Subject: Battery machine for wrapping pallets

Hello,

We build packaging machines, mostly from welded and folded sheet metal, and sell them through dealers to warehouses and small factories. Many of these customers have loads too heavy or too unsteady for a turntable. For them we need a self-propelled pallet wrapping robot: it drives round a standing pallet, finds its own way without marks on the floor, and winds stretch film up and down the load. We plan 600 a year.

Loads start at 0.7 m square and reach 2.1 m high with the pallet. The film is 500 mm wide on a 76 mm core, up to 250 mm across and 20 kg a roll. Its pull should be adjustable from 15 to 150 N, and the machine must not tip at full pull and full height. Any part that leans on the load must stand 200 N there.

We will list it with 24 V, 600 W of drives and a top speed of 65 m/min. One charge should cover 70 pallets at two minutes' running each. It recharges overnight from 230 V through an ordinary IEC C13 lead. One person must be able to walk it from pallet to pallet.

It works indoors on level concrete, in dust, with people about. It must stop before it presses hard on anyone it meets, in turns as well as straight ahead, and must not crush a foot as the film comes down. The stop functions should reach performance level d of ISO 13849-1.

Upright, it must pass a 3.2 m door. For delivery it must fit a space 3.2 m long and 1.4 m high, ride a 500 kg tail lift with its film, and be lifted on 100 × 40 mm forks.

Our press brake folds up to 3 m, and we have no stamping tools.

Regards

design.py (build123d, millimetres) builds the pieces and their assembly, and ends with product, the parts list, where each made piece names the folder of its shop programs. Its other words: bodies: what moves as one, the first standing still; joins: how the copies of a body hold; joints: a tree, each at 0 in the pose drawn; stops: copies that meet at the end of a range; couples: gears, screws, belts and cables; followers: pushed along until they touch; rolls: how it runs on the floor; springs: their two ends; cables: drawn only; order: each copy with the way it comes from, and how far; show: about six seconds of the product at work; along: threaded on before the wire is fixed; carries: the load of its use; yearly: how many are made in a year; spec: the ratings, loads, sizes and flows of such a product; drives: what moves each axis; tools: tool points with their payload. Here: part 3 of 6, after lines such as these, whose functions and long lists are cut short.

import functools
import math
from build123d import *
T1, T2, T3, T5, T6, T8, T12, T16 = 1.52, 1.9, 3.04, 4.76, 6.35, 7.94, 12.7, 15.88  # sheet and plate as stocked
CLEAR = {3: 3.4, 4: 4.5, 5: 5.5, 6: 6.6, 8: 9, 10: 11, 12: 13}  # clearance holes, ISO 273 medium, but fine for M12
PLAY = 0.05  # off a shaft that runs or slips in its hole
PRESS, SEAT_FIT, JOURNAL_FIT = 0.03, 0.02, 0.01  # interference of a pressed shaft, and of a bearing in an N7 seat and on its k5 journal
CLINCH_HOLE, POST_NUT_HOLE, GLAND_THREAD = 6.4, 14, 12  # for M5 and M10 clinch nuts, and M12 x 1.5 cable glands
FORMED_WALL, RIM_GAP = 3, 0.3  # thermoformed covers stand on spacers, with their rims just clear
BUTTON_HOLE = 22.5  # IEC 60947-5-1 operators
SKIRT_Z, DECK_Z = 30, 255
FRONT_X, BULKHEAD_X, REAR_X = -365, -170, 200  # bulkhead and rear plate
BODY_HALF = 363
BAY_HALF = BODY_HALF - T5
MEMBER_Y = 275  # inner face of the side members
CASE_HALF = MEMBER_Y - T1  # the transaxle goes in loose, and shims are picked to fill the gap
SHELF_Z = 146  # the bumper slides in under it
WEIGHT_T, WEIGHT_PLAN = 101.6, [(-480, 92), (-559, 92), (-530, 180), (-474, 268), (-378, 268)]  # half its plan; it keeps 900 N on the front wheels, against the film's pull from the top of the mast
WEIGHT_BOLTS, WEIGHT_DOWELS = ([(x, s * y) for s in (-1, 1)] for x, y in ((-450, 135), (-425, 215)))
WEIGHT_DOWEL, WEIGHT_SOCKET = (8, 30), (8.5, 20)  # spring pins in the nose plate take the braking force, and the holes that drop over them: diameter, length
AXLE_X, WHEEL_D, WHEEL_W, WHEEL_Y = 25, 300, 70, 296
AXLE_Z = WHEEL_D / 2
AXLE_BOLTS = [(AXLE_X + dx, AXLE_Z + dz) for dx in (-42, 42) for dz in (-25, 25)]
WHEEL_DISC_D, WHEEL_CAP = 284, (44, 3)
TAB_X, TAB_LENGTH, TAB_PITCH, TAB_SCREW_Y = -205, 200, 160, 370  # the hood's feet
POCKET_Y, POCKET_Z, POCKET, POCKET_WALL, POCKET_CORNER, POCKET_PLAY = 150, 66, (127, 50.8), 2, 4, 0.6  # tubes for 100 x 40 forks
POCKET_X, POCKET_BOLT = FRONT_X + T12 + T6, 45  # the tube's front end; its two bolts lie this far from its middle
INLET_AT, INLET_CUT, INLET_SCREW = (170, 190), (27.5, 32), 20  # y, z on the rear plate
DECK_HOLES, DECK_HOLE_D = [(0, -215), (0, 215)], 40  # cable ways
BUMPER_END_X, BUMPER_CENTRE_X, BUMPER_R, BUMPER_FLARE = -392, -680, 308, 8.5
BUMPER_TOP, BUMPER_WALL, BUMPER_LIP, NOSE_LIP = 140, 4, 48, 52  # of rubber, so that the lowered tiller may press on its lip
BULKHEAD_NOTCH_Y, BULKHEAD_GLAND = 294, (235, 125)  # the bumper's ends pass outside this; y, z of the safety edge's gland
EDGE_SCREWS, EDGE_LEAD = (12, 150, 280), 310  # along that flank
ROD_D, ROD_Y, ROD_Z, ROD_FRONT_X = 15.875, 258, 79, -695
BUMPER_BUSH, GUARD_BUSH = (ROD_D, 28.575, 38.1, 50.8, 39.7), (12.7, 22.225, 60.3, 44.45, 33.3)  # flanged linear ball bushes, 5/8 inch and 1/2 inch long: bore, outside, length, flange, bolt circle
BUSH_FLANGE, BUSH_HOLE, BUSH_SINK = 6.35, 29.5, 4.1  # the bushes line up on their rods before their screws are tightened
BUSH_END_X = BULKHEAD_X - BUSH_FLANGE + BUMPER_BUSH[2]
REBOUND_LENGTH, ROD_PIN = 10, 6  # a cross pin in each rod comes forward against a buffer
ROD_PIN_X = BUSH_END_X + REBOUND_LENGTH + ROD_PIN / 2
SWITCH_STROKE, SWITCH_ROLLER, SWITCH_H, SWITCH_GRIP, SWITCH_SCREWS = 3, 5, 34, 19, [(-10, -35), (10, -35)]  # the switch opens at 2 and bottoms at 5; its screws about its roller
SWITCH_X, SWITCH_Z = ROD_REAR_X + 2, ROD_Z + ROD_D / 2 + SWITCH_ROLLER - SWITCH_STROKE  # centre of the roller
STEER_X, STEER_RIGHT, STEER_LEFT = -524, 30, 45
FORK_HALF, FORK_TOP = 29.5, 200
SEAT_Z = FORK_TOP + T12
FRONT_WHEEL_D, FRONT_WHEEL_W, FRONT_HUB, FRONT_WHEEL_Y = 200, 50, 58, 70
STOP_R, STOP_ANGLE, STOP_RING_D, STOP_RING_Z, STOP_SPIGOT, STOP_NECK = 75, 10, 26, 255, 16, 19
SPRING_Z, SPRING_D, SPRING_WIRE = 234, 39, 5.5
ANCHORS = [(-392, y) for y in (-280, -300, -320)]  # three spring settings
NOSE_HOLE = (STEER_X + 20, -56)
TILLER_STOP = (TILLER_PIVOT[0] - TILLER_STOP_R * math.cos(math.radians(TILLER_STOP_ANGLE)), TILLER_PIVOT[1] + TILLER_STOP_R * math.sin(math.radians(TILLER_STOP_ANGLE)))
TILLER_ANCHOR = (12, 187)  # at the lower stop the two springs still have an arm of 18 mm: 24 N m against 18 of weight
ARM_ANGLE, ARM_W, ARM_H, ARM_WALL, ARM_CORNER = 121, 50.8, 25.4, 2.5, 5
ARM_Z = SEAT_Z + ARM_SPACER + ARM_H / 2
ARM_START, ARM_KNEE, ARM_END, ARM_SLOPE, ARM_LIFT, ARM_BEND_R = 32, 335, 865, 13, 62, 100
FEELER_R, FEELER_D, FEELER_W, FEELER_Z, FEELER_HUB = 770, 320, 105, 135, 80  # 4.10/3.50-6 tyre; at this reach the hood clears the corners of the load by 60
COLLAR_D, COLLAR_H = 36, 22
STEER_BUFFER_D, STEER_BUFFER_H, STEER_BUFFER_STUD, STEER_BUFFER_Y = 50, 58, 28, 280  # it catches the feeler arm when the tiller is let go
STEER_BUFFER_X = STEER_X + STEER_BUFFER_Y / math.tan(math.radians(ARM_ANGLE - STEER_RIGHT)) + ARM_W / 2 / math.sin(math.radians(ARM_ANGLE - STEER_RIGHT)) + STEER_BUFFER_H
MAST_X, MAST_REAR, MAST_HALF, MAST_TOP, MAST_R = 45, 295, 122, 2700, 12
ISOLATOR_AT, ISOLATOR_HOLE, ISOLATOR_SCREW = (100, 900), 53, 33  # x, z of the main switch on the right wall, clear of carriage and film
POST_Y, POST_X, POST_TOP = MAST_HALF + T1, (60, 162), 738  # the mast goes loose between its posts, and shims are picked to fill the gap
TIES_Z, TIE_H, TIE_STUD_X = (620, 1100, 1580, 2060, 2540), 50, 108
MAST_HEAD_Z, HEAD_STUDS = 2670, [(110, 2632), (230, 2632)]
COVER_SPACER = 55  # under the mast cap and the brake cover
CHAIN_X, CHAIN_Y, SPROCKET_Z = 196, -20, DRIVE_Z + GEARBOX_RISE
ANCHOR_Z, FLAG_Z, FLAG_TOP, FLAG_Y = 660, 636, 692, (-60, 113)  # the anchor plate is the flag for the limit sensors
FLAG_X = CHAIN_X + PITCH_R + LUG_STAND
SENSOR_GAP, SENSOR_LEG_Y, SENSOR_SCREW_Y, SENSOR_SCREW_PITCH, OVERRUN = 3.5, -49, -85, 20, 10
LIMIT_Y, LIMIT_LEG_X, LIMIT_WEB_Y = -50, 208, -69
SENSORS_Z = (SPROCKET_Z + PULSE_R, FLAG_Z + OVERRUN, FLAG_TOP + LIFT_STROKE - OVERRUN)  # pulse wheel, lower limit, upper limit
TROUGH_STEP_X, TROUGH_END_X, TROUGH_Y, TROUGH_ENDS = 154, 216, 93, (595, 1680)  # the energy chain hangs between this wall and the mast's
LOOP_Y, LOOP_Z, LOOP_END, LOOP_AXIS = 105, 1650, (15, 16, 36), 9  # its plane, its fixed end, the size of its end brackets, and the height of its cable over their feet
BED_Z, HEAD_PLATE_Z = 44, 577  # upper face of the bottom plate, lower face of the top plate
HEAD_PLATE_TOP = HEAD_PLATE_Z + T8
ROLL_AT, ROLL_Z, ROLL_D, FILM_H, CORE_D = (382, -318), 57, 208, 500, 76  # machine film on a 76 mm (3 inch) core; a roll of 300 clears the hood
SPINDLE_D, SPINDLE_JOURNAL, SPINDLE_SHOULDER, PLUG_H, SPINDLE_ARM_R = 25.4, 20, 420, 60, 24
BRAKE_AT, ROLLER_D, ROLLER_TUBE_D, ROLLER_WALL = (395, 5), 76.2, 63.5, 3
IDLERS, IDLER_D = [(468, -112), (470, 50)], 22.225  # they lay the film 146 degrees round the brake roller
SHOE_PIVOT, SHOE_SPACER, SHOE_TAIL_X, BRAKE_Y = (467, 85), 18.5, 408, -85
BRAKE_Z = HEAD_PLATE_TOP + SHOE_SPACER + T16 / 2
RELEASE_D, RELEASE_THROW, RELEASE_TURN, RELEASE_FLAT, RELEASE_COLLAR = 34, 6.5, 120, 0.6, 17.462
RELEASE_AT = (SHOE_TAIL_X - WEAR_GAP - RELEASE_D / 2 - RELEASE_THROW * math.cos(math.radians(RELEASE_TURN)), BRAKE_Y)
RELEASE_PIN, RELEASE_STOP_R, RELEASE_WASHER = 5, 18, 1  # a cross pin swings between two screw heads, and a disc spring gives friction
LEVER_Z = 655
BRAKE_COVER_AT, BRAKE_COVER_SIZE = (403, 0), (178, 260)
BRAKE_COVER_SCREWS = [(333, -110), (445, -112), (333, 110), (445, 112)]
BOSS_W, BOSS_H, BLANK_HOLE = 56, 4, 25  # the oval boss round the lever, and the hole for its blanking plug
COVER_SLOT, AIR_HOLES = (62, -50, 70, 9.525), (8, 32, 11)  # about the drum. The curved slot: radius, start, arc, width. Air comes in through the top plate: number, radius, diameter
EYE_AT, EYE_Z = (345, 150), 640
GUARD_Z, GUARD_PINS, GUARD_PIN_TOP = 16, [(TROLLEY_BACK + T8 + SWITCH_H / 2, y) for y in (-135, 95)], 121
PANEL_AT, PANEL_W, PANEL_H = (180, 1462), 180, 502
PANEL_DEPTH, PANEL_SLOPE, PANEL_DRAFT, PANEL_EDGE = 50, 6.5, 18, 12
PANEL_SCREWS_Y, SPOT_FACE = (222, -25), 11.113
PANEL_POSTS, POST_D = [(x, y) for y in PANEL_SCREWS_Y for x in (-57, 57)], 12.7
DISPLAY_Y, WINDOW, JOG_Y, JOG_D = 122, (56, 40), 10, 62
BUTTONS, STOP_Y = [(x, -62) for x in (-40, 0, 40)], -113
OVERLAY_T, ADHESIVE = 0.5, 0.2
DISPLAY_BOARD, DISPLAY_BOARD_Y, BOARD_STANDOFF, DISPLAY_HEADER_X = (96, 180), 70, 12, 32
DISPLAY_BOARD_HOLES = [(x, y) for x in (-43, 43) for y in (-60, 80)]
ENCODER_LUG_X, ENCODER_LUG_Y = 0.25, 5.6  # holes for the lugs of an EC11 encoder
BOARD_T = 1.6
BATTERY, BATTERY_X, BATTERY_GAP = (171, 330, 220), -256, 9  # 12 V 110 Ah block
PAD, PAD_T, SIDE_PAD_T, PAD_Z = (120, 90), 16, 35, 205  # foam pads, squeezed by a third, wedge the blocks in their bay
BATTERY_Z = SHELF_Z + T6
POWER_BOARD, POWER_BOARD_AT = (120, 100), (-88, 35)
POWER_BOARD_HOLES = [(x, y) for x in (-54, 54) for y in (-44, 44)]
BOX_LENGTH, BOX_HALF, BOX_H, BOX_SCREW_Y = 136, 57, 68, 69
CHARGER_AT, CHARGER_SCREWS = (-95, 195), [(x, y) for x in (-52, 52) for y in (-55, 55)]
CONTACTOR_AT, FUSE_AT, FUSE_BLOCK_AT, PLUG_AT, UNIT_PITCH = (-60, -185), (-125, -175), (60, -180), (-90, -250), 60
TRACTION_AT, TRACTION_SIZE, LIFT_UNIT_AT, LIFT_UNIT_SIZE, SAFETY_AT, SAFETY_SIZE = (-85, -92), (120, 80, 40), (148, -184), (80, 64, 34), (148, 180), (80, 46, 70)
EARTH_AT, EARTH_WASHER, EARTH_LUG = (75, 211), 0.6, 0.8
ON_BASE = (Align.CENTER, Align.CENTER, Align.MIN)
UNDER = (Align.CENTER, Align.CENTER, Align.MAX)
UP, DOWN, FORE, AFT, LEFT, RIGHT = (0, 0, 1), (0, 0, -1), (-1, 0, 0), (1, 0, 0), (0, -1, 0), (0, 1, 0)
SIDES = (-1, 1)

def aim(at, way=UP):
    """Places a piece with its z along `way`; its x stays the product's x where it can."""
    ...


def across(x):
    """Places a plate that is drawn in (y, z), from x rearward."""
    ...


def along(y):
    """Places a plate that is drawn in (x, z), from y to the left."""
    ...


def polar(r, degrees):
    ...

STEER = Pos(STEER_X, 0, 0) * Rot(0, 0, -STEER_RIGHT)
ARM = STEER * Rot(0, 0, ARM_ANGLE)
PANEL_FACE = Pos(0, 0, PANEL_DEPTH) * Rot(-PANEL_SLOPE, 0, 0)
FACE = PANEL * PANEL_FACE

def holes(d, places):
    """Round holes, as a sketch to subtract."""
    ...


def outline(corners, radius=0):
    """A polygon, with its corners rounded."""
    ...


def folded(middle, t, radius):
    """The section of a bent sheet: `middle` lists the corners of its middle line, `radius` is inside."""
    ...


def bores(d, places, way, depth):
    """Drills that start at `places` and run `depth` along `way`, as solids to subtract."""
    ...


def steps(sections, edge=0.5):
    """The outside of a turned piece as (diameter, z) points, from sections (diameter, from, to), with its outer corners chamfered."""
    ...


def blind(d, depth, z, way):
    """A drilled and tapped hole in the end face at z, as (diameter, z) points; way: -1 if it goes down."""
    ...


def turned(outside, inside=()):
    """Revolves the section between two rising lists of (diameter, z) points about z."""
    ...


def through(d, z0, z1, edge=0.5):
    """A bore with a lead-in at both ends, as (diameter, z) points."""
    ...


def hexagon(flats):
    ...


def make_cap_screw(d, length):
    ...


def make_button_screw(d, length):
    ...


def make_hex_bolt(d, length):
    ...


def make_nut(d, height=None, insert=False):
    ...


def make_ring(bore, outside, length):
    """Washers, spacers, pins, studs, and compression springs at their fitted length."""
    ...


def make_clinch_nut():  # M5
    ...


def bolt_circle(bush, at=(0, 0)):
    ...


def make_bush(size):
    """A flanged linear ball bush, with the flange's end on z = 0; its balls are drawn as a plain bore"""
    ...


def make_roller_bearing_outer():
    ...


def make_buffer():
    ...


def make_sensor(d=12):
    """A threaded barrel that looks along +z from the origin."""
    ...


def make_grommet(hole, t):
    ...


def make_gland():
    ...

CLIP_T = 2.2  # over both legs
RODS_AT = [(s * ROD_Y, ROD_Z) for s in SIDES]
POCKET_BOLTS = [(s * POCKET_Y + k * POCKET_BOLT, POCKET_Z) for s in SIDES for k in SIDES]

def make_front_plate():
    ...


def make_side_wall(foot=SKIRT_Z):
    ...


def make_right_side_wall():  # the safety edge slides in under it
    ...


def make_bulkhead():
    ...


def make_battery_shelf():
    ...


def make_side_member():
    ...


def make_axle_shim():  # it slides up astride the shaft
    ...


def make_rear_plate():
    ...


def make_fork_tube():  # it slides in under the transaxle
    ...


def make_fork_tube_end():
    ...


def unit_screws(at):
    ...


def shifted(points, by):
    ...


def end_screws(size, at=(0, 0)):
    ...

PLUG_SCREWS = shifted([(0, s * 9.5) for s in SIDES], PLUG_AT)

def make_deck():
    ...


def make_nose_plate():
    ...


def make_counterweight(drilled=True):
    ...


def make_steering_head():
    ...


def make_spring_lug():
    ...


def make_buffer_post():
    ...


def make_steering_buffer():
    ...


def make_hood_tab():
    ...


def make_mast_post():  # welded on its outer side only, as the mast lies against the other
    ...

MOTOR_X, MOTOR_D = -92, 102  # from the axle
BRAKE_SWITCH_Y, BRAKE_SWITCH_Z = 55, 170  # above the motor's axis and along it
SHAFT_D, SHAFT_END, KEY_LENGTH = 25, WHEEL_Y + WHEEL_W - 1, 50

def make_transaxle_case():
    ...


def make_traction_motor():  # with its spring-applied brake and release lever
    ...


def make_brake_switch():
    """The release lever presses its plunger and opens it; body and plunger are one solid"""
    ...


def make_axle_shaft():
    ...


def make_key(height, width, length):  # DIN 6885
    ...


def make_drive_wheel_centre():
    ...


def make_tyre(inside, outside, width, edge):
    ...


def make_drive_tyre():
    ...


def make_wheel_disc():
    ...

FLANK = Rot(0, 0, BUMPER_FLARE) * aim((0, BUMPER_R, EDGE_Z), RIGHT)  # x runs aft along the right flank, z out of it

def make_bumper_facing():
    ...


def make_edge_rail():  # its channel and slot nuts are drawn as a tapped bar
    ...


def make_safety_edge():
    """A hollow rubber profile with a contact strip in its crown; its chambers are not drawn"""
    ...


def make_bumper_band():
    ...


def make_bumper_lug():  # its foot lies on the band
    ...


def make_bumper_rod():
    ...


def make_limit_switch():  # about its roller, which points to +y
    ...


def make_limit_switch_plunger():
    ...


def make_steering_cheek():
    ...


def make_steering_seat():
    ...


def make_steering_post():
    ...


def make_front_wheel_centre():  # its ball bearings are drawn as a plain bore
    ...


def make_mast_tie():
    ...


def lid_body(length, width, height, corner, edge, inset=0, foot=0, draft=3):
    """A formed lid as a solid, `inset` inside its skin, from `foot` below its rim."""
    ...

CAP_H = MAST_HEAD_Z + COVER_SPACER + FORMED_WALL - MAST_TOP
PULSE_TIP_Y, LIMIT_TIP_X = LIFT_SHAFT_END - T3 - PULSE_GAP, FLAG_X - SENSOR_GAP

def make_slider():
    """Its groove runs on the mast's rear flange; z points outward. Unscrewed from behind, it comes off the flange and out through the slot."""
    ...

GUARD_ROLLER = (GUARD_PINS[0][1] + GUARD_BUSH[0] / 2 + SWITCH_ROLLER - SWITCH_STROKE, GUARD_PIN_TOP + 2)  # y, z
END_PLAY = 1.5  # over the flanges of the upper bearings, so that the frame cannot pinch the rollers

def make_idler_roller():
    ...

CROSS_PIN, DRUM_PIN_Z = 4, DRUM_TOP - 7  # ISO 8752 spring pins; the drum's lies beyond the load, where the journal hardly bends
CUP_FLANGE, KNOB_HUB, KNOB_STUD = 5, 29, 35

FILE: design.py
def make_brake_knob():
    with BuildPart() as knob:
        with BuildSketch(Plane.XY.offset(KNOB_HUB)):
            Circle(29)
            with PolarLocations(36, 7):
                Circle(11, mode=Mode.SUBTRACT)
            fillet(vertices(), 4)
        extrude(amount=18)
        fillet(knob.edges().group_by(Axis.Z)[-1], 3)
        add(turned([(10, -KNOB_STUD), (10, 0), (16, 0), (16, KNOB_HUB - 10), (24, KNOB_HUB - 10), (24, KNOB_HUB)]))
    return knob.part


RELEASE_SEAT, RELEASE_TOP = BRAKE_Z - T12 / 2 - HEAD_PLATE_TOP, LEVER_Z + 22 - HEAD_PLATE_TOP
RELEASE_FOOT, RELEASE_PIN_Z = -T8 - RELEASE_WASHER, 4.5


def make_release_shaft():
    with BuildPart() as shaft:
        add(turned(steps([(12 - PLAY, RELEASE_FOOT, 0), (RELEASE_COLLAR, 0, RELEASE_SEAT), (12 - PLAY, RELEASE_SEAT, RELEASE_TOP)]), blind(5, 8, RELEASE_FOOT, 1)))
        add(bores(RELEASE_PIN, [(0, -10, RELEASE_PIN_Z)], RIGHT, 20), mode=Mode.SUBTRACT)
        add(bores(CROSS_PIN, [(0, -10, RELEASE_SEAT + T12 / 2), (0, -10, RELEASE_TOP - 12)], RIGHT, 20), mode=Mode.SUBTRACT)
    return shaft.part


def make_release_cam():  # a third of a turn clockwise lifts the shoe, which then rests on the flat and holds the lever
    with BuildPart() as cam:
        with BuildSketch():
            with PolarLocations(RELEASE_THROW, 1, RELEASE_TURN):
                Circle(RELEASE_D / 2)
                with Locations((RELEASE_D / 2, 0)):
                    Rectangle(2 * RELEASE_FLAT, RELEASE_D, mode=Mode.SUBTRACT)
            Circle(6, mode=Mode.SUBTRACT)
        extrude(amount=T12)
        add(bores(CROSS_PIN, [(0, -RELEASE_D, T12 / 2)], RIGHT, 2 * RELEASE_D), mode=Mode.SUBTRACT)
    return cam.part


def make_disc_spring():  # DIN 2093 C 25, as squeezed
    outside, bore, t = 25, 12.2, 0.7
    with BuildPart() as disc:
        with BuildSketch(Plane.XZ):
            add(outline([(outside / 2, 0), (outside / 2, t), (bore / 2, RELEASE_WASHER), (bore / 2, RELEASE_WASHER - t)]))
        revolve(axis=Axis.Z)
    return disc.part


def make_release_lever():
    with BuildPart() as lever:
        with BuildSketch(Plane.XZ):
            add(outline([(0, 14), (45, 23), (95, 21), (95, 29), (45, 33), (0, 28)], 3))
        extrude(amount=9, both=True)
        add(turned(steps([(34, 0, 32)], 2)))
        add(bores(12, [(0, 0, 0)], UP, 22), mode=Mode.SUBTRACT)
        add(bores(CROSS_PIN, [(0, -20, 10)], RIGHT, 40), mode=Mode.SUBTRACT)
    return lever.part


LEVER_HOLE, KNOB_SLOT = 14, (19.05, 42)  # the slot lets the cover lift off over the knob
BRAKE_COVER = (*BRAKE_COVER_SIZE, COVER_SPACER + FORMED_WALL, 16, 12)
BOSS_ENDS = shifted([RELEASE_AT, BRAKE_AT], (-BRAKE_COVER_AT[0], -BRAKE_COVER_AT[1]))
BOSS_TOP = HEAD_PLATE_TOP + BRAKE_COVER[2] + BOSS_H


def brake_cover_body(inset=0, foot=0):
    """The lid with its oval boss, as a solid."""
    lever, blank = map(Vector, BOSS_ENDS)
    with BuildPart() as body:
        add(lid_body(*BRAKE_COVER, inset, foot))
        with BuildSketch(Plane.XY.offset(BRAKE_COVER[2] - inset)):
            SlotCenterPoint((lever + blank) / 2, lever, BOSS_W - 2 * inset * math.tan(math.radians(22.5)))
        extrude(amount=BOSS_H, taper=45)
    return body.part


def make_brake_cover():
    (x0, y0), (r, start, arc, width) = BRAKE_COVER_AT, COVER_SLOT
    with BuildPart() as cover:
        add(brake_cover_body())
        add(brake_cover_body(FORMED_WALL, 5), mode=Mode.SUBTRACT)
        split(bisect_by=Plane.XY.offset(RIM_GAP))
        for d, places in ((CLEAR[5], BRAKE_COVER_SCREWS), (LEVER_HOLE, [RELEASE_AT]), (BLANK_HOLE, [BRAKE_AT])):
            add(bores(d, [(x - x0, y - y0, 10) for x, y in places], UP, COVER_SPACER), mode=Mode.SUBTRACT)
        with BuildSketch(Plane.XY.offset(10)):
            SlotArc(CenterArc(BOSS_ENDS[1], r, start, arc), width)
        extrude(amount=COVER_SPACER, mode=Mode.SUBTRACT)
        with Locations((BRAKE_COVER_SIZE[0] / 2, BRAKE_Y - y0, 0)):
            Box(30, *KNOB_SLOT, align=ON_BASE, mode=Mode.SUBTRACT)
    return cover.part


def make_blanking_plug():
    return turned([(BLANK_HOLE - 1, -5), (BLANK_HOLE + 0.4, -FORMED_WALL), (BLANK_HOLE + 0.4, 0), (32, 0), (31, 1.5), (24, 2.5)])


SPINDLE_TOP, PLUG_D = SPINDLE_SHOULDER + PLUG_H + 0.5, CORE_D - 0.4


def make_spindle():
    return turned(steps([(SPINDLE_D, 0, SPINDLE_SHOULDER), (SPINDLE_JOURNAL, SPINDLE_SHOULDER, SPINDLE_TOP)]), [*blind(10, 20, 0, 1), *blind(8, 16, SPINDLE_TOP, -1)])


def make_lower_plug():
    flange = ROLL_Z - BED_Z
    return turned([(93, 0), (95, 1), (95, flange - 1), (93, flange), (PLUG_D, flange), (PLUG_D, flange + 25), (CORE_D - 16, flange + 45)], through(SPINDLE_D + 0.3, 0, flange + 45))


def make_upper_plug():
    return turned([(CORE_D - 4, 0), (PLUG_D, 2), (PLUG_D, PLUG_H - 25), (CORE_D - 26, PLUG_H)], through(SPINDLE_JOURNAL + 0.3, 0, PLUG_H))


# ---------------------------------------------------------------- control panel: z points away from the mast
def panel_body(inset=0, foot=0):
    """The panel's housing as a solid, `inset` inside its skin, from `foot` below its rim."""
    grown = foot * math.tan(math.radians(PANEL_DRAFT)) - inset / math.cos(math.radians(PANEL_DRAFT))
    face = Plane(PANEL_FACE).offset(-inset)
    with BuildPart() as body:
        with BuildSketch(Plane.XY.offset(-foot)) as plan:
            Rectangle(PANEL_W + 2 * grown, PANEL_H + 2 * grown)
            fillet(plan.vertices().group_by(Axis.Y)[0], 80 + grown)
            fillet(plan.vertices().group_by(Axis.Y)[-1], 42 + grown)
        extrude(amount=PANEL_DEPTH + 28 + foot, taper=PANEL_DRAFT)
        with BuildSketch(Plane(origin=face.origin, x_dir=face.y_dir, z_dir=face.x_dir)):
            with BuildLine():
                chin = JernArc((STOP_Y - 28, 0), (-1, 0), 200 - inset, 50)  # the face rolls back to the mast below the stop button
                Polyline(chin @ 1, ((chin @ 1).X, 60), (PANEL_H, 60), (PANEL_H, 0), chin @ 0)
            make_face()
        extrude(amount=PANEL_W, both=True, mode=Mode.SUBTRACT)
        fillet([e for e in body.edges() if e.bounding_box().min.Z > 5], PANEL_EDGE - inset)
    return body.part


PANEL_HOLES = [(BUTTON_HOLE, [*BUTTONS, (0, STOP_Y)]), (8, [(0, JOG_Y)])]
SOUND_D, SOUND_HOLES = 6, [(PANEL_W / 2, y, 18) for y in range(60, 110, 10)]  # in the rear flank
CUTTER_R = 4  # corners that the router leaves


def window_plan():
    with BuildSketch(mode=Mode.PRIVATE) as plan:
        with Locations((0, polar(DISPLAY_Y, PANEL_SLOPE)[0])):
            RectangleRounded(*WINDOW, CUTTER_R)
    return plan.sketch


def seat_height(y):
    """Of the spot face under a screw's head."""
    return PANEL_DEPTH - (y + SPOT_FACE / 2 + 1) * math.tan(math.radians(PANEL_SLOPE))


def make_panel_housing():
    with BuildPart() as housing:
        add(panel_body())
        add(panel_body(FORMED_WALL, 3), mode=Mode.SUBTRACT)
        split(bisect_by=Plane.XY.offset(RIM_GAP))
        with BuildSketch():
            add(window_plan())
        extrude(amount=PANEL_DEPTH, mode=Mode.SUBTRACT)
        with BuildSketch(Plane(PANEL_FACE)):
            for d, places in PANEL_HOLES:
                add(holes(d, places))
        extrude(amount=-2 * FORMED_WALL, mode=Mode.SUBTRACT)
        add(bores(SOUND_D, SOUND_HOLES, FORE, 15), mode=Mode.SUBTRACT)
        add(bores(CLEAR[5], PANEL_POSTS, UP, 2 * PANEL_DEPTH), mode=Mode.SUBTRACT)
        add(bores(SPOT_FACE, [(x, y, seat_height(y)) for x, y in PANEL_POSTS], UP, 5), mode=Mode.SUBTRACT)
    return housing.part


def post_length(y):
    return PANEL_DEPTH - FORMED_WALL / math.cos(math.radians(PANEL_SLOPE)) - y * math.tan(math.radians(PANEL_SLOPE))


def make_panel_post(y):  # cemented behind the face
    with BuildPart() as post:
        Cylinder(POST_D / 2, post_length(y) + 5, align=ON_BASE)
        split(bisect_by=Plane(Pos(0, 0, post_length(y)) * Rot(-PANEL_SLOPE, 0, 0)), keep=Keep.BOTTOM)
        Hole(CLEAR[5] / 2)
    return post.part


def make_display_overlay():
    with BuildPart() as overlay:
        with BuildSketch():
            with Locations((0, DISPLAY_Y + 31)):
                RectangleRounded(108, 128, 8)
            with Locations((0, DISPLAY_Y)):
                RectangleRounded(*WINDOW, CUTTER_R, mode=Mode.SUBTRACT)
        extrude(amount=OVERLAY_T)
    return overlay.part


def make_button_plate():
    with BuildPart() as plate:
        with BuildSketch() as plan:
            add(outline([(-58, BUTTONS[0][1] + 22), (-58, STOP_Y - 26), (58, STOP_Y - 26), (58, BUTTONS[0][1] + 22)]))
            fillet(plan.vertices().group_by(Axis.Y)[0], 45)
            fillet(plan.vertices().group_by(Axis.Y)[-1], 8)
            add(holes(*PANEL_HOLES[0]), mode=Mode.SUBTRACT)
        extrude(amount=OVERLAY_T)
    return plate.part


JOG_BORE, JOG_DRILL, JOG_DEPTH = 6 - PRESS, 5.8, 7.5  # reamed for the encoder's knurled 6 mm shaft


def make_jog_wheel(reamed=True):
    bore = [(JOG_BORE, 0), (JOG_BORE, JOG_DEPTH - 0.5), (JOG_DRILL, JOG_DEPTH - 0.5)] if reamed else [(JOG_DRILL, 0)]
    return turned([(JOG_D - 1, 0), (JOG_D, 0.5), (JOG_D, 7), (JOG_D - 8, 11), (JOG_D - 28, 14)], [*bore, (JOG_DRILL, JOG_DEPTH), (0, JOG_DEPTH + 0.3 * JOG_DRILL)])


def make_display_board():
    with BuildPart() as board:
        with BuildSketch():
            Rectangle(*DISPLAY_BOARD)
            add(holes(3.2, DISPLAY_BOARD_HOLES), mode=Mode.SUBTRACT)
            add(holes(2.6, [(ENCODER_LUG_X, JOG_Y - DISPLAY_BOARD_Y + s * ENCODER_LUG_Y) for s in SIDES]), mode=Mode.SUBTRACT)
        extrude(amount=BOARD_T)
    return board.part


def make_display():
    with BuildPart() as module:
        with Locations((0, 0, 5)):
            Box(70, 52, BOARD_STANDOFF - 5.5, align=ON_BASE)
        with Locations(*[(s * DISPLAY_HEADER_X, 0, 0) for s in SIDES]):
            Box(2.5, 20, 5, align=ON_BASE)  # pin headers
    return module.part


def make_encoder():
    with BuildPart() as body:
        Box(12, 12, 6.5, align=ON_BASE)
        Cylinder(3.5, 13, align=ON_BASE)
        add(bores(6.1, [(0, 0, 4)], UP, 10), mode=Mode.SUBTRACT)
    return body.part


def make_operator_body(*bezel):
    """Bezel and barrel of a 22 mm button; the panel's face is z = 0."""
    return turned([(22, -16), (22, 0), *(bezel or [(29.5, 0)]), (29.5, 9), (26, 11)], [(0, 2), (22.6, 2), (22.6, 11)])


def make_stop_body():  # with its yellow collar
    return make_operator_body((44, 0), (44, 3), (29.5, 6))


def make_operator_contacts():
    with BuildPart() as blocks:
        with BuildSketch(Plane.XY.offset(-16)):
            RectangleRounded(29, 38, 2)
        extrude(amount=-31)
        with Locations(*[(x, y, -47) for x in (-7, 7) for y in (-13, 13)]):
            Cylinder(3.2, 6, mode=Mode.SUBTRACT)  # terminal screws
    return blocks.part


def make_stop_head():
    with BuildPart() as head:
        add(turned([(22.4, 7), (22.4, 22), (40, 22), (40, 39)]))
        fillet(head.edges().group_by(Axis.Z)[-1], 9)
    return head.part


TERMINAL_X, TERMINAL_Y, TERMINAL_H = 50, 125, 8


def make_battery():
    with BuildPart() as battery:
        with BuildSketch():
            RectangleRounded(BATTERY[0], BATTERY[1], 8)
        extrude(amount=BATTERY[2])
        with Locations(*[(TERMINAL_X, s * TERMINAL_Y, BATTERY[2]) for s in SIDES]):
            Cylinder(10, TERMINAL_H, align=ON_BASE)
    return battery.part


def make_terminal_cap():
    with BuildPart() as cap:
        add(turned([(26, 0), (26, 16), (22, 19)], [(19.6, 0), (19.6, 16), (9, 16), (9, 19)]))
        add(bores(8, [(0, 0, TERMINAL_H + 3.5)], AFT, 15), mode=Mode.SUBTRACT)
    return cap.part


def make_battery_pad(t):
    with BuildPart() as pad:
        Box(*PAD, t, align=ON_BASE)
    return pad.part


def make_battery_clamp():
    with BuildPart() as clamp:
        with BuildSketch(Plane.XZ):
            add(folded([(-24, 22), (-24, T3 / 2), (24, T3 / 2), (24, 22)], T3, 3.5))
        extrude(amount=90, both=True)
        Hole(CLEAR[8] / 2)
    return clamp.part


def make_power_board():
    with BuildPart() as board:
        with BuildSketch():
            Rectangle(*POWER_BOARD)
            add(holes(3.2, POWER_BOARD_HOLES), mode=Mode.SUBTRACT)
        extrude(amount=BOARD_T)
    return board.part

def make_standoff(stud, d=3, flats=5.5, length=BOARD_STANDOFF):
    with BuildPart() as standoff:
        with BuildSketch():
            add(hexagon(flats))
        extrude(amount=length)
        if stud:
            Cylinder(d / 2, stud, align=UNDER)
        else:
            Cylinder(4.5, 1.5, align=ON_BASE)  # foot for the adhesive
        add(bores(d, [(0, 0, length)], DOWN, d + 5), mode=Mode.SUBTRACT)
    return standoff.part


def make_board_cover():
    """A hat that is open fore and aft, for air and cables."""
    foot = [(BOX_SCREW_Y + 10, T1 / 2), (BOX_HALF, T1 / 2), (BOX_HALF, BOX_H)]
    with BuildPart() as cover:
        with BuildSketch(Plane.YZ):
            add(folded([*[(-y, z) for y, z in foot], *foot[::-1]], T1, 2))
        extrude(amount=BOX_LENGTH / 2, both=True)
        add(bores(CLEAR[5], [(0, s * BOX_SCREW_Y, 0) for s in SIDES], UP, T1), mode=Mode.SUBTRACT)
    return cover.part


UNIT_FOOT = 3


def unit_on_foot(size, foot, screws):
    """A bought unit: its case on a foot with screw holes."""
    with BuildPart() as unit:
        with BuildSketch():
            RectangleRounded(*foot, 3)
            add(holes(CLEAR[5], screws), mode=Mode.SUBTRACT)
        extrude(amount=UNIT_FOOT)
        with BuildSketch():
            RectangleRounded(*size[:2], 4)
        extrude(amount=size[2])
    return unit.part


def make_charger():
    with BuildPart() as charger:
        add(unit_on_foot((90, 150, 70), (118, 150), CHARGER_SCREWS))
        with Locations((0, 0, 70)):
            with GridLocations(10, 0, 8, 1):
                Box(5, 150, 20, mode=Mode.SUBTRACT)  # cooling fins
    return charger.part


def power_studs(size, at=(0, 0)):
    """Plus, minus and the motor's two leads."""
    return shifted([(k * size[0] / 4, 12 - size[1] / 2) for k in (-1.5, -0.5, 0.5, 1.5)], at)


def make_controller(size):
    """A motor controller on its heat sink, with four screw terminals and a keyed socket."""
    with BuildPart() as unit:
        add(unit_on_foot(size, (size[0] + 26, size[1]), end_screws(size)))
        add(bores(10, [(x, y, size[2]) for x, y in power_studs(size)], UP, TERMINAL_H))
        with Locations((0, size[1] / 2 - 10, size[2])):
            Box(30, 10, TERMINAL_H, align=ON_BASE)
    return unit.part


def make_safety_unit():
    with BuildPart() as unit:
        add(unit_on_foot(SAFETY_SIZE, (SAFETY_SIZE[0] + 26, SAFETY_SIZE[1]), end_screws(SAFETY_SIZE)))
        with Locations(*[(0, s * 14, SAFETY_SIZE[2]) for s in SIDES]):
            Box(70, 10, TERMINAL_H, align=ON_BASE)  # keyed terminal blocks
    return unit.part


ISOLATOR_DEPTH, ISOLATOR_STUD = 42, 14


def make_isolator():
    """The mast's face is z = 0; a padlock through the eye of the knob locks it off."""
    with BuildPart() as body:
        with BuildSketch():
            RectangleRounded(2 * ISOLATOR_SCREW + 14, 64, 8)
            add(holes(CLEAR[5], [(s * ISOLATOR_SCREW, 0) for s in SIDES]), mode=Mode.SUBTRACT)
        extrude(amount=4)
        Cylinder(ISOLATOR_HOLE / 2 - 0.5, ISOLATOR_DEPTH, align=UNDER)
        add(bores(8, [(s * ISOLATOR_STUD, 0, -ISOLATOR_DEPTH) for s in SIDES], DOWN, 16))
        add(turned([(16.4, -16), (16.4, -10), (12.1, -10), (12.1, 4)]), mode=Mode.SUBTRACT)
    return body.part


def make_isolator_knob():
    with BuildPart() as knob:
        add(turned([(16, -15), (16, -10.2), (12, -10.2), (12, 4.2), (50, 4.2), (48, 11)]))
        with BuildSketch(Plane.XY.offset(11)):
            SlotOverall(46, 12, rotation=90)
        extrude(amount=18)
        add(bores(7, [(-6, 12, 20)], AFT, 12), mode=Mode.SUBTRACT)
    return knob.part


def make_freewheel_knob():  # knob and ferrule are one solid
    return turned([(8, -40), (8, -20), (12, -20), (12, 0), (18, 0), (18, 5), (10, 5), (10, 16), (30, 20), (32, 28), (26, 32)])


def make_contactor():
    with BuildPart() as contactor:
        add(unit_on_foot((44, 44, 62), (30, UNIT_PITCH + 12), unit_screws((0, 0))))
        with Locations((-12, 0, 62), (12, 0, 62)):
            Cylinder(4, 12, align=ON_BASE)
    return contactor.part


def make_fuse_holder():
    return unit_on_foot((26, 46, 28), (20, UNIT_PITCH + 12), unit_screws((0, 0)))


def make_fuse_block():
    return unit_on_foot((44, 46, 28), (20, UNIT_PITCH + 12), unit_screws((0, 0)))


def make_ring_terminal():  # ring, barrel and sleeve are one solid
    with BuildPart() as lug:
        with BuildSketch():
            Circle(4.75)
            Rectangle(8, 3.4, align=(Align.MAX, Align.CENTER))
            Circle(2.65, mode=Mode.SUBTRACT)
        extrude(amount=EARTH_LUG)
        add(bores(4.9, [(-7.3, 0, 2)], FORE, 10.5))
    return lug.part


PLUG_H_SB50 = 16


def make_battery_plug():
    with BuildPart() as plug:
        Box(80, 36, PLUG_H_SB50, align=ON_BASE)
        add(bores(CLEAR[3], shifted(PLUG_SCREWS, (-PLUG_AT[0], -PLUG_AT[1])), UP, PLUG_H_SB50), mode=Mode.SUBTRACT)
    return plug.part


INLET_BODY, INLET_DEPTH, INLET_PINS = (INLET_CUT[0] - 0.4, INLET_CUT[1] - 0.4, 2.3), 24, [(-7, 3), (7, 3), (0, 7)]  # the last pin is earth


def make_mains_inlet():  # IEC 60320 C14, with a fuse drawer under it
    with BuildPart() as inlet:
        with BuildSketch():
            RectangleRounded(31, 36, 2)
            add(holes(10, [(s * INLET_SCREW, 0) for s in SIDES]))
            make_hull()
        extrude(amount=3)
        with BuildSketch():
            RectangleRounded(*INLET_BODY)
        extrude(amount=-INLET_DEPTH)
        with BuildSketch(Plane.XY.offset(3)):
            add(outline([(-12.3, -3.3), (12.3, -3.3), (12.3, 8.3), (7.3, 13.3), (-7.3, 13.3), (-12.3, 8.3)]))
        extrude(amount=-16.5, mode=Mode.SUBTRACT)
        with BuildSketch(Plane.XY.offset(3)):
            with Locations((0, -10.2)):
                Rectangle(24, 8)
                Rectangle(23, 7, mode=Mode.SUBTRACT)
        extrude(amount=-1.5, mode=Mode.SUBTRACT)
        with Locations(*[(x, y, -14) for x, y in INLET_PINS]):
            Box(2, 4, 15.5, align=ON_BASE)
        with Locations(*[(x, y, -INLET_DEPTH) for x, y in INLET_PINS]):
            Box(0.8, 6.3, 8, align=UNDER)
        with Locations(*[(s * INLET_SCREW, 0, 3) for s in SIDES]):
            CounterSinkHole(CLEAR[3] / 2, 3.36, counter_sink_angle=90)
    return inlet.part


def make_inlet_boot():  # over the live tabs
    width, height, corner = INLET_BODY
    with BuildPart() as boot:
        with BuildSketch(Plane.XY.offset(-T5 - 2)):
            RectangleRounded(width + 3, height + 3, corner + 1.5)
        extrude(amount=-48)
        with BuildSketch(Plane.XY.offset(-T5 - 2)):
            RectangleRounded(width - 1.6, height - 1.6, corner)
        extrude(amount=-46.5, mode=Mode.SUBTRACT)
        add(bores(12, [(0, 5, 0)], DOWN, 60), mode=Mode.SUBTRACT)
    return boot.part


# ---------------------------------------------------------------- hood
HOOD_RIM_Z = 255
HOOD_END_X = 274
HOOD_SIDE_Y, HOOD_CREASE_Y, HOOD_CREASE_Z = 388, 362, 377  # the flat part of the skirt
HOOD_TRIM_Y = HOOD_SIDE_Y + 1.5
LEDGE_IN, LEDGE_UP = 7, 7.5  # the seam that runs round the crease
# One row a rib, from the nose round to the tail: rim (x, y), crease, cheek, shoulder, crown (x, y, z), top (x, y).
HOOD_RIBS = [
    ((-608, 0), (-598, 0, 350), (-524, 0, 447), (-380, 0, 544), (-170, 0, 604), (110, 0)),
    ((-600, 80), (-590, 70, 352), (-518, 64, 449), (-377, 58, 543), (-168, 48, 604), (112, 20)),
    ((-572, 205), (-552, 185, 360), (-490, 168, 452), (-358, 145, 540), (-158, 115, 601), (118, 45)),
    ((-530, 303), (-490, 278, 366), (-438, 255, 455), (-322, 218, 532), (-135, 168, 595), (128, 62)),
    ((-455, 360), (-415, 335, 372), (-368, 310, 456), (-268, 260, 527), (-100, 196, 589), (138, 72)),
    ((-340, HOOD_SIDE_Y), (-320, HOOD_CREASE_Y, HOOD_CREASE_Z), (-280, 336, 458), (-200, 286, 527), (-60, 210, 587), (150, 78)),
    ((-240, HOOD_SIDE_Y), (-225, HOOD_CREASE_Y, HOOD_CREASE_Z), (-190, 342, 460), (-125, 297, 530), (-12, 216, 588), (165, 80)),
    ((-20, HOOD_SIDE_Y), (-10, HOOD_CREASE_Y, HOOD_CREASE_Z), (5, 343, 462), (35, 302, 538), (90, 218, 597), (200, 82)),
    ((135, HOOD_SIDE_Y), (135, HOOD_CREASE_Y, HOOD_CREASE_Z), (142, 340, 462), (158, 299, 541), (190, 213, 608), (245, 82)),
    ((185, 374), (183, 352, 377), (183, 328, 460), (193, 288, 541), (225, 204, 613), (285, 78)),
    ((207, 335), (201, 320, 377), (195, 300, 455), (204, 268, 535), (237, 188, 614), (299, 65)),
    ((243, 235), (238, 230, 377), (232, 219, 450), (237, 202, 533), (260, 157, 618), (312, 45)),
    ((310, 140), (304, 138, 377), (296, 131, 450), (296, 123, 533), (299, 103, 620), (320, 25)),
    ((350, 0), (344, 0, 377), (334, 0, 450), (330, 0, 533), (327, 0, 620), (324, 0)),
]
HOOD_TOP_Z, HOOD_TOP_RISE = 618, 0.17  # plane of the ribs' tops: height at x = 0, and slope
TROUGH_X, TROUGH_Z, TROUGH_RISE, TROUGH_WALL = -320, 538, 0.15, 17  # floor of the trough that runs up to the mast, and its walls' slope
TROUGH = [(0, 66), (120, 78), (240, 82), (350, 82), (660, 76)]  # half of that floor: length, width
NOTCH_R = 12
NOTCH = [(30, 140), (150, 140), (HOOD_END_X + NOTCH_R + 1, 136)]  # half of it; in front it passes over the heads of the hinge's screws
ARCH_R, ARCH_DEPTH, ARCH_SPREAD, HOOD_BLEND = 142, 24, 1, 15
SCOOP_R, SCOOP_LENGTH, SCOOP = 80, 420, [(-208, 318, 598), (130, 293, 642)]  # the hollow in each shoulder: its radius and two points of its axis
VENT = [(105, 230), (158, 279), (88, 270)]  # x, y
LAMP = [(88, 306), (98, 335), (190, 341), (280, 339), (314, 297), (280, 294)]  # y, z of the dark nose windows
ARM_NOTCH = [(56, HOOD_RIM_Z - 9), (110, 283), (285, 281), (322, HOOD_RIM_Z - 9)]  # y, z, on the right only: the feeler arm passes here
LENS_WALL, LENS_LAP = 2, 5
SKIRT_RINGS, CREASE_WALL = 8, 1.06  # the wall is this much thicker at creases
SKIRT_LEAN = math.degrees(math.atan2(HOOD_SIDE_Y - HOOD_CREASE_Y, HOOD_CREASE_Z - HOOD_RIM_Z))


def smooth(points, steps, closed=False):
    """Points on a fair curve through the given ones, `steps` to each span."""
    p = [points[-1], *points, *points[:2]] if closed else [points[0] * 2 - points[1], *points, points[-1] * 2 - points[-2]]
    out = []
    for a, b, c, d in zip(p, p[1:], p[2:], p[3:]):
        before, span, after = (b - a).length, (c - b).length, (d - c).length
        start = ((b - a) * (span / before) + (c - b) * (before / span)) * (span / (before + span))
        end = ((c - b) * (after / span) + (d - c) * (span / after)) * (span / (span + after))
        start, end = (Vector(*[slope if u * v > 1e-9 else 0 for slope, u, v in zip(tangent, c - b, other)]) for tangent, other in ((start, b - a), (end, d - c)))  # no bulge beside a flat
        for t in (k / steps for k in range(steps)):
            out.append(b * ((1 + 2 * t) * (1 - t) ** 2) + start * (t * (1 - t) ** 2) + c * (t * t * (3 - 2 * t)) + end * (t * t * (t - 1)))
    return out if closed else [*out, points[-1]]


def normals(rings):
    """The outward normal at each point of rings that run clockwise and rise."""
    last, n = len(rings) - 1, len(rings[0])
    return [[(rings[min(i + 1, last)][j] - rings[max(i - 1, 0)][j]).cross((ring[(j + 1) % n] - ring[j]).normalized() + (ring[j] - ring[j - 1]).normalized()).normalized() for j in range(n)] for i, ring in enumerate(rings)]


@functools.cache
def hood_body(inset=0, foot=HOOD_RIM_Z - 10):
    """The hood as a solid, `inset` inside its skin, down to the height `foot`."""
    ribs = [[Vector(*rim, HOOD_RIM_Z), *map(Vector, middle), Vector(*top, HOOD_TOP_Z + HOOD_TOP_RISE * top[0])] for rim, *middle, top in HOOD_RIBS]
    ribs = ribs[-1:] + [[Vector(p.X, -p.Y, p.Z) for p in rib] for rib in ribs[-2:0:-1]] + ribs[:-1]
    rim, crease, *rings = [smooth(list(ring), 4, closed=True) for ring in zip(*ribs)]
    skirt_out = normals([rim, crease])
    seam = [p - Vector(n.X, n.Y).normalized() * LEDGE_IN + Vector(0, 0, LEDGE_UP) for p, n in zip(crease, skirt_out[1])]
    dome = [list(ring) for ring in zip(*(smooth(list(rib), 4) for rib in zip(seam, *rings)))]
    ledge_out, dome_out = normals([crease, seam]), normals(dome)
    rim, waist = ([p - n * inset for p, n in zip(*pair)] for pair in zip((rim, crease), skirt_out))
    rim = [p + (p - q) * ((p.Z - foot) / (q.Z - p.Z)) for p, q in zip(rim, waist)]
    crease, seam = ([p - (m + n) * (inset * CREASE_WALL / (1 + m.dot(n))) for p, m, n in zip(*fold)] for fold in ((crease, skirt_out[1], ledge_out[0]), (seam, ledge_out[1], dome_out[0])))
    dome = [seam, *([p - n * inset for p, n in zip(*pair)] for pair in zip(dome[1:-1], dome_out[1:-1])), [p - Vector(0, 0, inset) for p in dome[-1]]]
    skirt = [[p + (q - p) * (k / SKIRT_RINGS) for p, q in zip(rim, waist)] for k in range(SKIRT_RINGS)]
    wires = [Wire([Edge.make_spline(ring, periodic=True, parameters=list(range(len(ring) + 1)))]) for ring in [*skirt, crease, *dome]]
    bands = wires[:SKIRT_RINGS + 1], wires[SKIRT_RINGS:SKIRT_RINGS + 2], wires[SKIRT_RINGS + 1:]
    body = Solid(Shell([Face(wires[0]), *[face for band in bands for face in Shell.make_loft(band).faces()], Face(wires[-1])]))
    with BuildPart() as hood:
        add(body.fix())
        floor = Plane(origin=(TROUGH_X, 0, TROUGH_Z), x_dir=(1, 0, TROUGH_RISE), z_dir=(-TROUGH_RISE, 0, 1)).offset(-inset)
        with BuildPart(mode=Mode.SUBTRACT) as trough:
            with BuildSketch(floor):
                add(outline([*[(x, -y) for x, y in TROUGH], *TROUGH[::-1]], 45))
                offset(amount=inset * (CREASE_WALL - math.cos(math.radians(TROUGH_WALL))) / math.sin(math.radians(TROUGH_WALL)))
            extrude(amount=55, taper=TROUGH_WALL - 90)
            fillet(trough.faces().sort_by(Axis(floor.origin, floor.z_dir))[0].edges(), HOOD_BLEND + inset)
        for s in SIDES:
            start, end = (Vector(x, s * y, z) for x, y, z in SCOOP)
            with BuildPart(mode=Mode.SUBTRACT):
                with BuildSketch(Plane(origin=end, x_dir=end - start, z_dir=(end - start).cross(Vector(0, s, 1)))):
                    SlotCenterPoint((-SCOOP_LENGTH / 2, 0), (0, 0), 2 * (SCOOP_R + inset * CREASE_WALL))
                    split(bisect_by=Plane.XZ, keep=Keep.BOTTOM)
                revolve(axis=Axis(end, end - start))
            with BuildPart():  # the wheel arch flares out, and is trimmed with the skirt
                with Locations(aim((AXLE_X, s * (HOOD_TRIM_Y - ARCH_DEPTH), AXLE_Z), (0, s, 0))):
                    lip = ARCH_R + (FORMED_WALL - inset) * math.hypot(1, ARCH_SPREAD)
                    Cone(lip + ARCH_DEPTH * ARCH_SPREAD, lip - (4 + inset) * ARCH_SPREAD, ARCH_DEPTH + 4 + inset, align=ON_BASE)
                split(bisect_by=Plane.XY.offset(foot))
    return hood.part


def hood_cuts():
    """What the router trims: from above (x, y), and from the front (y, z)."""
    above = [outline([*[(x, -y) for x, y in NOTCH], *NOTCH[::-1]], NOTCH_R), *[outline([(x, s * y) for x, y in VENT], 5) for s in SIDES]]
    front = [*[outline([(s * y, z) for y, z in LAMP], 6) for s in SIDES], outline(ARM_NOTCH, 5)]
    return above, front


def make_hood():
    above, front = hood_cuts()
    with BuildPart() as hood:
        add(hood_body())
        add(hood_body(FORMED_WALL, HOOD_RIM_Z - 20), mode=Mode.SUBTRACT)
        with Locations((HOOD_END_X, 0, HOOD_RIM_Z)):
            Box(1000, 2 * HOOD_TRIM_Y, 500, align=(Align.MAX, Align.CENTER, Align.MIN), mode=Mode.INTERSECT)
        with BuildSketch(Plane.XY.offset(450)):
            add(above)
        extrude(amount=250, mode=Mode.SUBTRACT)
        with BuildSketch(Plane.YZ.offset(-460)):
            add(front)
        extrude(amount=-200, mode=Mode.SUBTRACT)
    return hood.part


def lens_outline(side):
    with BuildSketch(mode=Mode.PRIVATE) as sketch:
        add(outline([(side * y, z) for y, z in LAMP], 6))
        offset(amount=LENS_LAP)
    return sketch.sketch


@functools.cache
def make_lens(side=-1):
    """A smoked pane that is cemented behind a nose window."""
    with BuildPart() as lens:
        if side > 0:
            mirror(make_lens(), about=Plane.XZ)
        else:
            with BuildSketch(Plane.YZ.offset(-440)):
                add(lens_outline(side))
            extrude(amount=-200)
            add(hood_body(FORMED_WALL, HOOD_RIM_Z - 20), mode=Mode.INTERSECT)
            add(hood_body(FORMED_WALL + LENS_WALL, HOOD_RIM_Z - 20), mode=Mode.SUBTRACT)
    return lens.part


def make_hood_foot():
    """Bonded inside the flat part of the skirt; origin between its two nuts, y outward"""
    lean = math.radians(SKIRT_LEAN)
    heel = HOOD_SIDE_Y - TAB_SCREW_Y - (FORMED_WALL + T2 / 2) / math.cos(lean) - (DECK_Z + T5 + T2 / 2 - HOOD_RIM_Z) * math.tan(lean)
    with BuildPart() as foot:
        with BuildSketch(Plane.YZ):
            add(folded([(-12, T2 / 2), (heel, T2 / 2), (heel - 70 * math.tan(lean), T2 / 2 + 70)], T2, 2))
        extrude(amount=TAB_LENGTH / 2, both=True)
        add(bores(CLINCH_HOLE, [(s * TAB_PITCH / 2, 0, 0) for s in SIDES], UP, T2), mode=Mode.SUBTRACT)
    return foot.part


# ---------------------------------------------------------------- places
def at(frame, *point):
    """A point of a frame, in the product."""
    return tuple((frame * Pos(*point)).position)


def way(frame, direction):
    return tuple(Vector(at(frame, *direction)) - frame.position)


def between(start, end, start_r, end_r):
    """A tension spring whose hooks lie at these radii behind two pins: both ends, and its length."""
    line = (Vector(end) - Vector(start)).normalized()
    start, end = Vector(start) - line * start_r, Vector(end) + line * end_r
    return tuple(start), tuple(end), (end - start).length


def spring_place(ends, pins):
    """Lays the hooks across pins of this direction."""
    line = Vector(ends[1]) - Vector(ends[0])
    return Location(Plane(origin=ends[0], x_dir=line.cross(Vector(pins)), z_dir=line))


PIN_R = (12 - PLAY) / 2
STEER_SPRING = between((*ANCHORS[1], SPRING_Z), at(STEER, *polar(STOP_R, STOP_ANGLE), SPRING_Z), PIN_R + SPRING_WIRE / 2, (STOP_NECK + SPRING_WIRE) / 2)
TILLER_SPRINGS_Y, TILLER_SPRING_D, TILLER_SPRING_WIRE, SLEEVE_D, ANCHOR_SLEEVE = (-52, 10), 23, 4, 15, 31  # the second lies between the cheeks
TILLER_SPRINGS = [between(at(STEER, TILLER_ANCHOR[0], y, TILLER_ANCHOR[1]), at(STEER, TILLER_STOP[0], y, TILLER_STOP[1]), *2 * [(SLEEVE_D + TILLER_SPRING_WIRE) / 2]) for y in TILLER_SPRINGS_Y]
TILLER_SPRING_LENGTH = TILLER_SPRINGS[0][2]
BUMPER_SPRING_D, BUMPER_SPRING_WIRE, BUMPER_SPRING_LENGTH = 23, 1.5, FRONT_X - BUSH_FLANGE - ROD_FRONT_X
EDGE = Pos(BUMPER_CENTRE_X, 0, 0) * FLANK
MOTOR = aim((AXLE_X + MOTOR_X, -20, AXLE_Z), LEFT)
BRAKE_SPRING_D, BRAKE_SPRING_WIRE = 25, 2.8  # 11 to 145 N on the shoe's tail give 0.5 to 7 N m on the roller
BUSHES = [aim((x - BUSH_FLANGE, *rod), AFT) for x in (FRONT_X, BULKHEAD_X) for rod in RODS_AT]
POCKETS = [(s * POCKET_Y, POCKET_Z) for s in SIDES]
WEIGHT_TOP = DECK_Z + T12 + WEIGHT_T
WHEELS = [aim((AXLE_X, 0, AXLE_Z), (0, s, 0)) for s in SIDES]
FRONT_WHEELS = [STEER * aim((0, s * FRONT_WHEEL_Y, FRONT_WHEEL_D / 2), (0, s, 0)) for s in SIDES]
SWITCHES = [Pos(SWITCH_X, s * ROD_Y, SWITCH_Z) * Rot(0, 0, 90 + 90 * s) * Rot(-90, 0, 0) for s in SIDES]
GUARD_SWITCH = Location(Plane(origin=(GUARD_PINS[0][0], *GUARD_ROLLER), x_dir=UP, z_dir=AFT))
SWITCH_SEATS = [Pos(x, y, SWITCH_GRIP - SWITCH_H / 2) for x, y in SWITCH_SCREWS]
HOOD_FEET = [Pos(TAB_X, s * TAB_SCREW_Y, DECK_Z) * Rot(0, 0, 90 - 90 * s) for s in SIDES]
FEELER = ARM * Pos(FEELER_R, 0, 0)
COLLARS_Z = (ARM_Z + ARM_LIFT - ARM_H / 2 - COLLAR_H, ARM_Z + ARM_LIFT + ARM_H / 2)
LIFT = aim((CHAIN_X, 0, SPROCKET_Z), RIGHT)
BUNDLE_CLIPS, CABLE_CLIPS = [(-1, z) for z in TIES_Z[:4]], [(-1, TIES_Z[4]), *[(1, z) for z in TIES_Z[:3]]]  # side, z: under the nuts of the ties
BUNDLE_D, CABLE_D = 12, 5


def tie_stack(side, z):
    """What lies between the mast's wall and a clip: the tie, and on the right the trough."""
    return T3 + T2 * (side > 0 and z < TROUGH_ENDS[1])


STUDS = [(x, s, z, t) for s in SIDES for x, z, t in [*[(TIE_STUD_X, z, tie_stack(s, z) + CLIP_T * ((s, z) in BUNDLE_CLIPS + CABLE_CLIPS)) for z in TIES_Z], *[(x, z, T6) for x, z in HEAD_STUDS]]]


def on_walls(place, y, facing=1):
    """At (x, z) on the left and on the right of the mast, y from its middle; facing: 1 outward, -1 inward."""
    return [aim((place[0], s * y, place[1]), (0, facing * s, 0)) for s in SIDES]


LIFT_SENSORS = [aim((CHAIN_X, PULSE_TIP_Y, SENSORS_Z[0]), RIGHT), *[aim((LIMIT_TIP_X, LIMIT_Y, z), AFT) for z in SENSORS_Z[1:]]]
SENSOR_REACH = (PULSE_TIP_Y - SENSOR_LEG_Y, *2 * [LIMIT_TIP_X - LIMIT_LEG_X])  # from each bracket to its sensor's face
LOOP_ENDS = [aim((TROUGH_STEP_X, LOOP_Y, LOOP_Z), AFT), aim((FLAG_X, LOOP_Y, ANCHOR_Z), FORE)]
ISOLATOR = aim((ISOLATOR_AT[0], MAST_HALF, ISOLATOR_AT[1]), RIGHT) * Rot(0, 0, 90)
ROLLERS = [BRAKE_AT, *IDLERS]
BEARINGS = [place for xy in ROLLERS for place in (aim((*xy, BED_Z)), aim((*xy, HEAD_PLATE_Z - END_PLAY), DOWN))]
EYE_LEG_Y = EYE_AT[1] + 16
EYE_TIP_Y = EYE_LEG_Y + 44
POLE_X, POLE_Y, BATTERY_TOP = BATTERY_X + TERMINAL_X, (BATTERY[1] + BATTERY_GAP) / 2, BATTERY_Z + BATTERY[2]
CAP_TOP = MAST_TOP + CAP_H
OPERATORS = [FACE * Pos(*xy, ADHESIVE + OVERLAY_T) for xy in [*BUTTONS, (0, STOP_Y)]]
DISPLAY_BOARD_Z = -FORMED_WALL - BOARD_STANDOFF
POWER_BOARD_Z = DECK_Z + BOARD_STANDOFF

if __name__ == "__main__":
    side_member, hood_tab, mast_post, cheek = make_side_member(), make_hood_tab(), make_mast_post(), make_steering_cheek()
    axle_shaft, drive_wheel, drive_tyre, wheel_disc = make_axle_shaft(), make_drive_wheel_centre(), make_drive_tyre(), make_wheel_disc()
    front_wheel, front_tyre, sensor, sensor_nut, clinch_nut = make_front_wheel_centre(), make_tyre(160, FRONT_WHEEL_D, FRONT_WHEEL_W, 9), make_sensor(), make_nut(12, 6), make_clinch_nut()
    slider, mast_tie, idler_roller, bearing_outer, operator = make_slider(), make_mast_tie(), make_idler_roller(), make_roller_bearing_outer(), make_operator_body()
    assembly = Compound(children=[
        across(FRONT_X) * make_front_plate(),  # Front plate-1
        along(-BAY_HALF) * make_side_wall(),  # Side wall-1
        along(BODY_HALF) * make_right_side_wall(),  # Right side wall-1
        across(BULKHEAD_X) * make_bulkhead(),  # Bulkhead-1
        Pos(0, 0, SHELF_Z) * make_battery_shelf(),  # Battery shelf-1
        *[along(y) * side_member for y in (-MEMBER_Y, MEMBER_Y + T6)],  # Side member
        across(REAR_X - T5) * make_rear_plate(),  # Rear plate-1
        Pos(0, 0, DECK_Z - T8) * make_deck(),  # Deck-1
        Pos(0, 0, DECK_Z) * make_nose_plate(),  # Nose plate-1
        Pos(0, 0, DECK_Z + T12) * make_counterweight(),  # Counterweight-1
        *[Pos(*xy, DECK_Z) * make_ring(5, *WEIGHT_DOWEL) for xy in WEIGHT_DOWELS],  # Weight dowel
        *[Pos(*xy, WEIGHT_TOP) * make_ring(10.5, 30, 4) for xy in WEIGHT_BOLTS],  # Weight washer
        *[Pos(*xy, WEIGHT_TOP + 4) * make_cap_screw(10, 120) for xy in WEIGHT_BOLTS],  # Weight bolt
        Pos(STEER_X, 0, DECK_Z) * make_steering_head(),  # Steering head-1
        Pos(0, 0, FORK_TOP) * make_spring_lug(),  # Spring lug-1
        aim((FRONT_X, STEER_BUFFER_Y, ARM_Z), FORE) * make_buffer_post(),  # Buffer post-1
        aim((STEER_BUFFER_X, STEER_BUFFER_Y, ARM_Z), FORE) * make_steering_buffer(),  # Steering buffer-1
        *[place * hood_tab for place in HOOD_FEET],  # Hood tab
        *[along(y) * mast_post for y in (-POST_Y, POST_Y + T8)],  # Mast post
        *[Pos(*xy, DECK_Z - T8) * make_grommet(DECK_HOLE_D, T8) for xy in DECK_HOLES],  # Deck grommet
        Pos(*NOSE_HOLE, DECK_Z + T12) * make_gland(),  # Nose gland-1
        aim((BULKHEAD_X, *BULKHEAD_GLAND), FORE) * make_gland(),  # Bulkhead gland-1
        *[aim((POCKET_X, *yz), AFT) * make_fork_tube() for yz in POCKETS],  # Fork tube
        *[aim((FRONT_X + T12, *yz), AFT) * make_fork_tube_end() for yz in POCKETS],  # Fork tube end
        *[aim((FRONT_X, *yz), FORE) * make_hex_bolt(10, 20) for yz in POCKET_BOLTS],  # Fork tube bolt

        Pos(AXLE_X, 0, AXLE_Z) * make_transaxle_case(),  # Transaxle case-1
        MOTOR * make_traction_motor(),  # Traction motor-1
        MOTOR * Pos(0, BRAKE_SWITCH_Y, BRAKE_SWITCH_Z) * make_brake_switch(),  # Freewheel switch-1
        *[wheel * axle_shaft for wheel in WHEELS],  # Axle shaft
        *[along(y) * make_axle_shim() for y in (-CASE_HALF, MEMBER_Y)],  # Axle shim
        *[aim((x, s * (MEMBER_Y + T6), z), (0, s, 0)) * make_hex_bolt(10, 20) for s in SIDES for x, z in AXLE_BOLTS],  # Axle bolt
        *[wheel * Pos(SHAFT_D / 2 - 0.5, 0, WHEEL_Y + WHEEL_W / 2 - 5) * make_key(7, 8, KEY_LENGTH) for wheel in WHEELS],  # Wheel key
        *[wheel * Pos(0, 0, WHEEL_Y) * drive_wheel for wheel in WHEELS],  # Drive wheel centre
        *[wheel * Pos(0, 0, WHEEL_Y) * drive_tyre for wheel in WHEELS],  # Drive tyre
        *[wheel * Pos(0, 0, WHEEL_Y + WHEEL_W) * wheel_disc for wheel in WHEELS],  # Wheel disc
        *[wheel * Pos(0, 0, WHEEL_Y + WHEEL_W + T3) * make_ring(10.5, *WHEEL_CAP) for wheel in WHEELS],  # Wheel washer
        *[wheel * Pos(0, 0, WHEEL_Y + WHEEL_W + T3 + WHEEL_CAP[1]) * make_button_screw(10, 25) for wheel in WHEELS],  # Wheel screw

        Pos(BUMPER_CENTRE_X, 0, 0) * make_bumper_facing(),  # Bumper facing-1
        Pos(BUMPER_CENTRE_X, 0, 0) * make_bumper_band(),  # Bumper band-1
        EDGE * make_edge_rail(),  # Safety edge rail-1
        EDGE * make_safety_edge(),  # Safety edge-1
        *[EDGE * aim((x, 0, -BUMPER_WALL - T3), DOWN) * make_button_screw(5, 16) for x in EDGE_SCREWS],  # Safety edge screw
        *[aim((ROD_FRONT_X, s * ROD_Y, ROD_Z), AFT) * make_bumper_rod() for s in SIDES],  # Bumper rod
        *[Pos(BUMPER_CENTRE_X, 0, ROD_Z) * Rot(90 - 90 * s, 0, 0) * make_bumper_lug() for s in SIDES],  # Bumper lug
        *[aim((ROD_FRONT_X - T6, *rod), FORE) * make_cap_screw(8, 20) for rod in RODS_AT],  # Rod screw
        *[place * make_bush(BUMPER_BUSH) for place in BUSHES],  # Bumper bush
        *[place * aim((*xy, BUSH_SINK), DOWN) * make_cap_screw(4, 8) for place in BUSHES for xy in bolt_circle(BUMPER_BUSH)],  # Bush screw
        *[aim((BUSH_END_X, *rod), AFT) * make_ring(17, 28, REBOUND_LENGTH) for rod in RODS_AT],  # Rebound buffer
        *[aim((ROD_PIN_X, y - 14, z), RIGHT) * make_ring(3.6, ROD_PIN, 28) for y, z in RODS_AT],  # Rod pin
        *[aim((REAR_X - T5, *rod), FORE) * make_buffer() for rod in RODS_AT],  # Bumper buffer
        *[aim((ROD_FRONT_X, *rod), AFT) * make_ring(BUMPER_SPRING_D - 2 * BUMPER_SPRING_WIRE, BUMPER_SPRING_D, BUMPER_SPRING_LENGTH) for rod in RODS_AT],  # Bumper spring
        *[place * make_limit_switch() for place in SWITCHES],  # Bumper switch
        *[place * make_limit_switch_plunger() for place in SWITCHES],  # Bumper switch plunger
        *[place * seat * make_cap_screw(4, 25) for place in SWITCHES for seat in SWITCH_SEATS],  # Switch screw

        *[STEER * along(y) * cheek for y in (T6 - FORK_HALF, FORK_HALF)],  # Steering cheek
        STEER * Pos(0, 0, FORK_TOP) * make_steering_seat(),  # Steering seat-1
        STEER * Pos(0, 0, SEAT_Z) * make_steering_post(),  # Steering post-1
